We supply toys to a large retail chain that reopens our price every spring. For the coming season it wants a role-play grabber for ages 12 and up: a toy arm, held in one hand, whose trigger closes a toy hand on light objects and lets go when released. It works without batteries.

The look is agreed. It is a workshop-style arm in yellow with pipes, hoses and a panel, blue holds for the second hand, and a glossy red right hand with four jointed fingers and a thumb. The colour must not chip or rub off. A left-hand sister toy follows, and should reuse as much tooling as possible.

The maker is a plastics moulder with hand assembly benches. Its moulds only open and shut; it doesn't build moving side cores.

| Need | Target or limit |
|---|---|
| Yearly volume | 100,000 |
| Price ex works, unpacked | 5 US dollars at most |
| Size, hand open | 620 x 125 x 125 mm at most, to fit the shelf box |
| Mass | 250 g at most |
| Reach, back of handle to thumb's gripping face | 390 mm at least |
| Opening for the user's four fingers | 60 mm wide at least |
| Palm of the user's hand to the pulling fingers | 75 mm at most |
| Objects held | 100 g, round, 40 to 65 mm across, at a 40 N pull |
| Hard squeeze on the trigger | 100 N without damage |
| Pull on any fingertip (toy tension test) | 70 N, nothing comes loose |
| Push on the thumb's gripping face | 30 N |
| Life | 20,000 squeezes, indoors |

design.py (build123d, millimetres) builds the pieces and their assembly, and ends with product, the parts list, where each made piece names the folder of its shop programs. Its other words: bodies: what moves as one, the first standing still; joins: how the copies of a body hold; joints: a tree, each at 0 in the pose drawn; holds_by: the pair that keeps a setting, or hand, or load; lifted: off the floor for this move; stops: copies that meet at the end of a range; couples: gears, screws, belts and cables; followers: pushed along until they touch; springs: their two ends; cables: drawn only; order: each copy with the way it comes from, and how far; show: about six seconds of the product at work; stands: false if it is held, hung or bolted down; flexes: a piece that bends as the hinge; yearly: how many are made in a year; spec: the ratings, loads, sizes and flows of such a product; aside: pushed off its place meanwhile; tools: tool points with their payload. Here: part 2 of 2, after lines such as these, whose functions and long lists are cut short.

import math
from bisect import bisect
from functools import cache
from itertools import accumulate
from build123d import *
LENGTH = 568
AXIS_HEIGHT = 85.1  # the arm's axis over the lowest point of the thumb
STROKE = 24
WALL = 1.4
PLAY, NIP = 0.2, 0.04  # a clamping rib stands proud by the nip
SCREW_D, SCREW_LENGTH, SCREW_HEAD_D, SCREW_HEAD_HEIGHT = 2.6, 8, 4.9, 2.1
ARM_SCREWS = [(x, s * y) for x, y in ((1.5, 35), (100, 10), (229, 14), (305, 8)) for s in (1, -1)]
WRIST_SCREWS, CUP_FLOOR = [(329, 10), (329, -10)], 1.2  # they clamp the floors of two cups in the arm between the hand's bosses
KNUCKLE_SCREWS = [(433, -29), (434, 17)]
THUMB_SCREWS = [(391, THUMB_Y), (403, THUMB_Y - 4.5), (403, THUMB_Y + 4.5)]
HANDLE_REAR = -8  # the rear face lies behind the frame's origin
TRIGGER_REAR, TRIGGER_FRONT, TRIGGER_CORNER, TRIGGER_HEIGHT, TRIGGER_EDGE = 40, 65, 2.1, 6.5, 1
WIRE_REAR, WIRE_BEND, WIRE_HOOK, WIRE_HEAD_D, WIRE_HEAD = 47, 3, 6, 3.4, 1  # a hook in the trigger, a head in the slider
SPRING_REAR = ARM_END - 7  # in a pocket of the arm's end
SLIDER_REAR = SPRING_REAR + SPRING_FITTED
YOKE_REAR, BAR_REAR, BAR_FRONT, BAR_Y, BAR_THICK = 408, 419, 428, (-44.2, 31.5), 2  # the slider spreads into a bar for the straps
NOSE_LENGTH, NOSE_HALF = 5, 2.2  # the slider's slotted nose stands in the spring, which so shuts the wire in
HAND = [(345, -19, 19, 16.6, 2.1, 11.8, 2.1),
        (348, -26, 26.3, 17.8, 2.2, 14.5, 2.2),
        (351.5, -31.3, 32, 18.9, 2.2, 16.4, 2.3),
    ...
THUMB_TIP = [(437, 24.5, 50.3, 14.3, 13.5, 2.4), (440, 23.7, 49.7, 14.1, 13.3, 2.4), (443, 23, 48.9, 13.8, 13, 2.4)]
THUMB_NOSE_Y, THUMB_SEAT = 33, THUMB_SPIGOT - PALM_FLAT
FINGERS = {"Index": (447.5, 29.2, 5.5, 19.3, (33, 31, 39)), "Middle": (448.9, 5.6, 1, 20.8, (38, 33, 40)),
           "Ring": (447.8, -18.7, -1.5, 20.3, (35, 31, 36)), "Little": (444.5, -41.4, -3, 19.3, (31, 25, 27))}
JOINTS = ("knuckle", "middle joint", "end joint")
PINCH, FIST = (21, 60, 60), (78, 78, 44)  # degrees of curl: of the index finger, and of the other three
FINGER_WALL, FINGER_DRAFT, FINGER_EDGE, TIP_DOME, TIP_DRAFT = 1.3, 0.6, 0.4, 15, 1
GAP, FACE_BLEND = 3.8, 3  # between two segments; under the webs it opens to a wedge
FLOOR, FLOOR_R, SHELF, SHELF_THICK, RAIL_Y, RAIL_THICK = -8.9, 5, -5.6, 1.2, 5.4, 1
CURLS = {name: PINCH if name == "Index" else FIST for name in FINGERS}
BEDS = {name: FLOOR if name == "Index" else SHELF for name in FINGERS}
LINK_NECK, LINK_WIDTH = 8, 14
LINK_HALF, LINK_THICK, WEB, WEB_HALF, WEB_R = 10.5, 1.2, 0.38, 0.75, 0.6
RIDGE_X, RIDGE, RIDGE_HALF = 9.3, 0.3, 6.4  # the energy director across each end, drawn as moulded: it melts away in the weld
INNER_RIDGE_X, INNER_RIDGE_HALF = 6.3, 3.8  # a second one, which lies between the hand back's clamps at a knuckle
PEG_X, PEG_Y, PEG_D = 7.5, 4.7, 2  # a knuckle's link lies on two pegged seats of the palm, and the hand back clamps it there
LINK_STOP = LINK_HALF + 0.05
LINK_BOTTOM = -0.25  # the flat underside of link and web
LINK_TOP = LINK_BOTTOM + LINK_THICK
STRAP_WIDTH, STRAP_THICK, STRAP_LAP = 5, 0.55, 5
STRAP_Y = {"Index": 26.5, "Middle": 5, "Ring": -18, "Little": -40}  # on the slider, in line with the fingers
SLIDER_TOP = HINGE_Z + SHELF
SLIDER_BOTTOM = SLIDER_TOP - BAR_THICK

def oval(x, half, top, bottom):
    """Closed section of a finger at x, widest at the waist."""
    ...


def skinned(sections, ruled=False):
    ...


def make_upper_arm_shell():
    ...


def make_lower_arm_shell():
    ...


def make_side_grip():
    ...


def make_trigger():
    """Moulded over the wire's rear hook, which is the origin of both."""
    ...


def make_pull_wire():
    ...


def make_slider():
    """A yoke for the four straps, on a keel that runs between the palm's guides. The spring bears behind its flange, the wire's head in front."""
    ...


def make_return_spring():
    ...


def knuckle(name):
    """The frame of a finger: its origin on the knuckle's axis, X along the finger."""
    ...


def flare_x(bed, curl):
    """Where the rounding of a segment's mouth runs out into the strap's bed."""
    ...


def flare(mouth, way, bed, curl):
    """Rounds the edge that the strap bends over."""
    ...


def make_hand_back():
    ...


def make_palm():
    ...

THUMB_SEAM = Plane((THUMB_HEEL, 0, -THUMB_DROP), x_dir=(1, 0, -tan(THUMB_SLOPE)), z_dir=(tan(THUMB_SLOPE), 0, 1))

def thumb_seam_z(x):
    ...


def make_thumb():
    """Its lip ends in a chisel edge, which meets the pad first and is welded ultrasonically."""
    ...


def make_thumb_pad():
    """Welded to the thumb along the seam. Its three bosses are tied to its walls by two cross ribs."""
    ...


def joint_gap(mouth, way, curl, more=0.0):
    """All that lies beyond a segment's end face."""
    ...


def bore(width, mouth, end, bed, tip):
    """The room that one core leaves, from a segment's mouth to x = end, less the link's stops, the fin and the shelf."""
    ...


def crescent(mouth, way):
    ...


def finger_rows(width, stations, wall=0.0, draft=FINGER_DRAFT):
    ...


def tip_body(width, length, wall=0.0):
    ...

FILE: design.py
def segment(name, place):
    """The base (place 0), middle (1) or tip (2) segment of a finger."""
    width, length, bed, tip = FINGERS[name][3], FINGERS[name][4][place], BEDS[name], place == 2
    mouths = list(zip((0, length), (1, -1), CURLS[name][place:]))
    with BuildPart() as piece:
        add(tip_body(width, length) if tip else skinned([oval(*row) for row in finger_rows(width, (-1, length + 1))], ruled=True))
        add([joint_gap(*mouth) for mouth in mouths], mode=Mode.SUBTRACT)
        skin = [e for f in piece.faces() if f.geom_type not in (GeomType.PLANE, GeomType.CYLINDER) for e in f.edges()]
        fillet([e for e in piece.edges() if skin.count(e) == 1 and e.center().X < length - GAP / 4], FINGER_EDGE)
        with BuildPart(mode=Mode.SUBTRACT):
            add([bore(width, x, length if tip else length / 2, bed, tip) for x, _, _ in mouths])
            if tip:
                add(tip_body(width, length, FINGER_WALL - 0.25), mode=Mode.INTERSECT)
        add([flare(x, way, bed, curl) for x, way, curl in mouths], mode=Mode.SUBTRACT)
        add([crescent(x, way) for x, way, _ in mouths[place == 0:]], mode=Mode.SUBTRACT)  # none at the knuckle
    return piece.part


def make_index_finger_base():
    return segment("Index", 0)


def make_index_finger_middle():
    return segment("Index", 1)


def make_index_finger_tip():
    return segment("Index", 2)


def make_middle_finger_base():
    return segment("Middle", 0)


def make_middle_finger_middle():
    return segment("Middle", 1)


def make_middle_finger_tip():
    return segment("Middle", 2)


def make_ring_finger_base():
    return segment("Ring", 0)


def make_ring_finger_middle():
    return segment("Ring", 1)


def make_ring_finger_tip():
    return segment("Ring", 2)


def make_little_finger_base():
    return segment("Little", 0)


def make_little_finger_middle():
    return segment("Little", 1)


def make_little_finger_tip():
    return segment("Little", 2)


def make_finger_link():
    """A living hinge: a thin web between two thick ends. Each end has two ridges to weld it in a segment, and holes for the palm's pegs."""
    with BuildPart() as link:
        with BuildSketch(Plane.XY.offset(LINK_BOTTOM)) as plan:
            Rectangle(2 * LINK_HALF, LINK_NECK)
            with GridLocations(LINK_HALF + GAP / 2, 0, 2, 1):
                Rectangle(LINK_HALF - GAP / 2, LINK_WIDTH)
            chamfer([v for v in plan.vertices() if abs(v.X) > LINK_HALF - 0.01 and abs(v.Y) > LINK_WIDTH / 2 - 0.01], 1)
            fillet([v for v in plan.vertices() if abs(v.X) < GAP and abs(v.Y) < LINK_NECK / 2 + 0.01], WEB_R)
            with GridLocations(2 * PEG_X, 2 * PEG_Y, 2, 2):
                Circle((PEG_D + PLAY / 2) / 2, mode=Mode.SUBTRACT)
        extrude(amount=LINK_THICK)
        with BuildSketch(Plane.XZ):
            with Locations((0, LINK_BOTTOM + WEB)):
                RectangleRounded(2 * (WEB_HALF + WEB_R), 2 * LINK_THICK, WEB_R, align=(Align.CENTER, Align.MIN))
        extrude(amount=LINK_WIDTH, both=True, mode=Mode.SUBTRACT)
        for x, half in ((RIDGE_X, RIDGE_HALF), (INNER_RIDGE_X, INNER_RIDGE_HALF)):
            with BuildSketch(Plane.XZ):
                with Locations((x, LINK_TOP), (-x, LINK_TOP)):
                    Trapezoid(2 * RIDGE, RIDGE, 56, align=(Align.CENTER, Align.MIN))
            extrude(amount=half, both=True)
    return link.part


# Standard parts

def make_screw():
    with BuildPart() as screw:
        with BuildSketch(Plane.XZ) as profile:
            Polygon((0, -SCREW_LENGTH), (0.25, -SCREW_LENGTH), (SCREW_D / 2, 2 - SCREW_LENGTH), (SCREW_D / 2, 0), (SCREW_HEAD_D / 2, 0),
                    (SCREW_HEAD_D / 2, SCREW_HEAD_HEIGHT), (0, SCREW_HEAD_HEIGHT), align=None)
            fillet(profile.vertices().group_by(Axis.X)[-1].sort_by(Axis.Y)[-1], 1)
        revolve(axis=Axis.Z)
        for turn in (0, 90):
            with BuildSketch(Plane.XY.offset(SCREW_HEAD_HEIGHT)):
                Rectangle(SCREW_D, 0.7, rotation=turn)
            extrude(amount=-1.2, taper=8, mode=Mode.SUBTRACT)
    return screw.part


HOME = Pos(LENGTH / 2 + HANDLE_REAR, 0, AXIS_HEIGHT) * Rot(0, 0, 180)


def axis_place(name, place):
    """The frame of a finger's segment, on the axis at its rear."""
    return HOME * knuckle(name) * Pos(sum(FINGERS[name][4][:place]), 0, 0)


if __name__ == "__main__":
    grip, link, screw = make_side_grip(), make_finger_link(), make_screw()
    assembly = Compound(children=[
        HOME * make_upper_arm_shell(),  # Upper arm shell-1
        HOME * make_lower_arm_shell(),  # Lower arm shell-1
        *[HOME * Rot(turn, 0, 0) * grip for turn in (0, 180)],  # Side grip
        HOME * Pos(WIRE_REAR, 0, 0) * make_trigger(),  # Trigger-1
        HOME * Pos(WIRE_REAR, 0, 0) * make_pull_wire(),  # Pull wire-1
        HOME * Pos(SPRING_REAR, 0, 0) * Rot(0, 90, 0) * make_return_spring(),  # Return spring-1
        HOME * make_slider(),  # Slider-1
        HOME * make_hand_back(),  # Hand back-1
        HOME * make_palm(),  # Palm-1
        HOME * make_thumb(),  # Thumb-1
        HOME * make_thumb_pad(),  # Thumb pad-1
        *[axis_place(name, place) * link for name in FINGERS for place in range(3)],  # Finger link
        axis_place("Index", 0) * make_index_finger_base(),  # Index finger base-1
        axis_place("Index", 1) * make_index_finger_middle(),  # Index finger middle-1
        axis_place("Index", 2) * make_index_finger_tip(),  # Index finger tip-1
        axis_place("Middle", 0) * make_middle_finger_base(),  # Middle finger base-1
        axis_place("Middle", 1) * make_middle_finger_middle(),  # Middle finger middle-1
        axis_place("Middle", 2) * make_middle_finger_tip(),  # Middle finger tip-1
        axis_place("Ring", 0) * make_ring_finger_base(),  # Ring finger base-1
        axis_place("Ring", 1) * make_ring_finger_middle(),  # Ring finger middle-1
        axis_place("Ring", 2) * make_ring_finger_tip(),  # Ring finger tip-1
        axis_place("Little", 0) * make_little_finger_base(),  # Little finger base-1
        axis_place("Little", 1) * make_little_finger_middle(),  # Little finger middle-1
        axis_place("Little", 2) * make_little_finger_tip(),  # Little finger tip-1
        *[HOME * Pos(x, y, -WALL) * Rot(180, 0, 0) * screw for x, y in ARM_SCREWS + KNUCKLE_SCREWS],  # Screw
        *[HOME * Pos(x, y, -CUP_FLOOR - WALL) * Rot(180, 0, 0) * screw for x, y in WRIST_SCREWS],  # Screw
        *[HOME * Pos(x, y, THUMB_SEAT + WALL) * screw for x, y in THUMB_SCREWS],  # Screw
    ])


def spot(frame, x, y, z):
    return [round(v, 3) for v in (frame * Pos(x, y, z)).position]


def way(frame, x, y, z):
    return [round(v, 5) for v in (frame * Pos(x, y, z)).position - frame.position]


def moulded(name, finish, material="ABS", **more):
    return {name: {"folder": name.lower().replace(" ", "_"), "material": material, "finish": finish, **more}}


YELLOW, BLUE, RED = "#fbc84b plastic", "#0c80be plastic", "#c4161f plastic"
SEGMENTS = ("base", "middle", "tip")
ABOVE, BELOW = {"from": [0, 0, 1], "travel": 60}, {"from": [0, 0, -1], "travel": 60}
numbered = lambda piece, first, last: [f"{piece}-{k}" for k in range(first, last + 1)]
body_of = lambda name, place: f"{name.lower()} finger {SEGMENTS[place]}"
copy_of = lambda name, place: f"{name} finger {SEGMENTS[place]}-1"
link_of = lambda name, place: f"Finger link-{3 * list(FINGERS).index(name) + place + 1}"
HINGES = [(name, place, f"{name.lower()} finger {joint}", CURLS[name][place]) for name in FINGERS for place, joint in enumerate(JOINTS)]
pad_x, pad_y0, pad_y1, pad_height = THUMB_TIP[-1][:4]
PAD = spot(HOME, pad_x, (pad_y0 + pad_y1) / 2, thumb_seam_z(pad_x) + pad_height)  # the middle of the thumb's pad


def strap(name):
    """From its weld on the slider, over the palm's sill and through two segments, to its weld in the tip."""
    curls, lengths, bed, lift = CURLS[name], FINGERS[name][4], BEDS[name], STRAP_THICK / 2 + PLAY / 2
    at = lambda body, place, x, z: [body, spot(axis_place(name, place), x, 0, z + lift), way(axis_place(name, place), 1, 0, 0)]
    points = [["slider", spot(HOME, x, STRAP_Y[name], SLIDER_TOP + STRAP_THICK / 2), way(HOME, 1, 0, 0)] for x in (BAR_REAR, BAR_FRONT)]
    points.append(at("frame", 0, -flare_x(SHELF, FIST[0]), SHELF))
    for place in range(3):
        start = flare_x(bed, curls[place]) if place or bed == SHELF else LINK_STOP
        end = start + STRAP_LAP if place == 2 else lengths[place] - flare_x(bed, curls[place + 1])
        points += [at(body_of(name, place), place, x, bed) for x in (start, end)]
    return {"bought": f"PP strapping {STRAP_WIDTH} x {STRAP_THICK}", "d": STRAP_THICK, "finish": RED, "through": points}


product = {
    "name": "Trigger-pulled toy grabber hand",
    "yearly": 100000,
    "pieces": {
        **moulded("Upper arm shell", YELLOW), **moulded("Lower arm shell", YELLOW), **moulded("Side grip", BLUE), **moulded("Trigger", RED),
        **moulded("Hand back", RED), **moulded("Palm", RED), **moulded("Thumb", RED), **moulded("Thumb pad", RED),
        **moulded("Slider", RED, "PP"), **moulded("Finger link", RED, "PP", flexible=True),
        **{piece: entry for name in FINGERS for part in SEGMENTS for piece, entry in moulded(f"{name} finger {part}", RED, "PP").items()},
        "Pull wire": {"folder": "pull_wire", "material": "bolt steel 23MnB4", "finish": "zinc steel"},
        "Return spring": {"folder": "return_spring", "material": "spring steel", "finish": "bright steel"},
        "Screw": {"bought": f"TAPPING {SCREW_D}x{SCREW_LENGTH}"},
    },
    "bodies": {
        "frame": ["Upper arm shell-1"],
        "pull": ["Trigger-1", "Pull wire-1"],
        "slider": ["Slider-1"],
        **{body_of(name, place): [copy_of(name, place), link_of(name, place)] for name, place, _, _ in HINGES},
    },
    "joins": [
        ["Trigger-1", "Pull wire-1", "overmould"], ["Thumb-1", "Thumb pad-1", "weld"],
        *[[link_of(name, place), copy_of(name, k), "weld"] for name, place, _, _ in HINGES for k in (place, place - 1) if k >= 0],
    ],
    "joints": [
        {"name": "trigger", "type": "slide", "on": "frame", "moves": "pull", "at": spot(HOME, TRIGGER_REAR + 10, 0, 0), "axis": way(HOME, -1, 0, 0), "range": [0, STROKE],
         "holds_by": "hand", "lifted": True},
        {"name": "slider", "type": "slide", "on": "frame", "moves": "slider", "at": spot(HOME, YOKE_REAR, 0, SLIDER_BOTTOM), "axis": way(HOME, -1, 0, 0), "range": [0, STROKE], "lifted": True},
        *[{"name": joint, "type": "hinge", "on": body_of(name, place - 1) if place else "frame", "moves": body_of(name, place), "at": spot(axis_place(name, place), 0, 0, 0),
           "axis": way(axis_place(name, place), 0, 1, 0), "range": [0, curl], "flexes": link_of(name, place)} for name, place, joint, curl in HINGES],
    ],
    "stops": [{"joint": "trigger", "at": at, "between": ["Trigger-1", "Upper arm shell-1"]} for at in (0, STROKE)],
    "followers": [{"joint": "slider", "between": ["Slider-1", "Pull wire-1"], "toward": -1}],
    "couples": [{"follows": joint, "drive": "slider", "ratio": curl / STROKE, "cable": True} for _, _, joint, curl in HINGES],
    "springs": [{"copy": "Return spring-1", "from": ["frame", spot(HOME, SPRING_REAR, 0, 0)], "to": ["slider", spot(HOME, SLIDER_REAR, 0, 0)]}],
    # No supply rail, motor or sensor: the user's hand is the only drive.
    "cables": [strap(name) for name in FINGERS],
    "tools": [{"on": "Thumb pad-1", "at": PAD, "payload_kg": 0.1}],
    "order": [
        # The spring lies slack on the wire, and is slid back while the slider takes the wire's head. Let forward over the slider's nose, it shuts the slot.
        {"group": "pull", "steps": [
            {"put": ["Pull wire-1"]}, {"put": ["Trigger-1"], "from": way(HOME, -1, 0, 0), "travel": 30},
            {"put": ["Return spring-1"], "from": way(HOME, 1, 0, 0), "travel": 70},
            {"put": ["Slider-1"], **BELOW, "aside": {"Return spring-1": way(HOME, -NOSE_LENGTH - 1, 0, 0)}}]},
        # The spring's end is laid in its pocket, and drawing the trigger back to its tracks loads it.
        {"group": "arm", "steps": [
            {"put": ["Upper arm shell-1"]}, {"put": ["@pull"], **BELOW}, {"put": numbered("Side grip", 1, 2), **BELOW},
            {"put": ["Lower arm shell-1"], **BELOW}, {"put": numbered("Screw", 1, 8), **BELOW}]},
        # A strap is welded in the bare tip. Links and segments are threaded on from behind, and welded ultrasonically one segment at a time:
        # the horn bears on the crown, and a forked steel blade, slid into the tunnel over the strap, backs the links and lifts them off the rails.
        *[{"group": f"{name.lower()} finger", "steps": [
            {"put": [copy_of(name, 2)]},
            *[{"put": [copy], "from": way(axis_place(name, 0), -1, 0, 0), "travel": 40}
              for copy in (link_of(name, 2), copy_of(name, 1), link_of(name, 1), copy_of(name, 0), link_of(name, 0))]]} for name in FINGERS],
        {"group": "thumb", "steps": [{"put": ["Thumb-1"]}, {"put": ["Thumb pad-1"], **ABOVE}]},
        {"put": ["Palm-1"]}, {"put": ["@thumb"], **BELOW}, {"put": numbered("Screw", 13, 15), **ABOVE}, {"put": ["@arm"], **ABOVE},
        # With the trigger on its forward stop and the fingers straight, each strap is welded on the slider and trimmed: that sets its length.
        *[{"put": [f"@{name.lower()} finger"], **ABOVE} for name in FINGERS],
        {"put": ["Hand back-1"], **ABOVE}, {"put": numbered("Screw", 9, 12), **BELOW},
    ],
    "show": [{"move": {"trigger": STROKE}, "seconds": 1.5}, {"move": {"trigger": 0}, "seconds": 1}, {"move": {"trigger": 0.6 * STROKE}, "seconds": 0.8},
             {"move": {"trigger": STROKE}, "seconds": 1.2}, {"move": {"trigger": 0}, "seconds": 1.5}],
    "stands": False,
    "spec": {
        "size": [LENGTH, None, None], "use": "toy, held",
        "grams": 215,
        "work": [{"drive": "trigger", "by": "hand", "out": "middle finger knuckle", "travel": FIST[0], "newtons": 40}],
        "loads": [{"joint": "trigger", "newtons": 100},
                  {"on": "Thumb pad-1", "newtons": 30, "way": way(HOME, *(-THUMB_SEAM.z_dir)), "at": PAD},
                  {"on": copy_of("Middle", 2), "newtons": 70, "way": way(axis_place("Middle", 2), 1, 0, 0), "at": spot(axis_place("Middle", 2), TIP_DOME, 0, 0)},  # a toy's tension test
                  {"on": "Hand back-1", "newtons": 30, "way": [0, 0, -1], "at": spot(HOME, HAND[-3][0], 0, HAND[-3][3])}],
    },
}
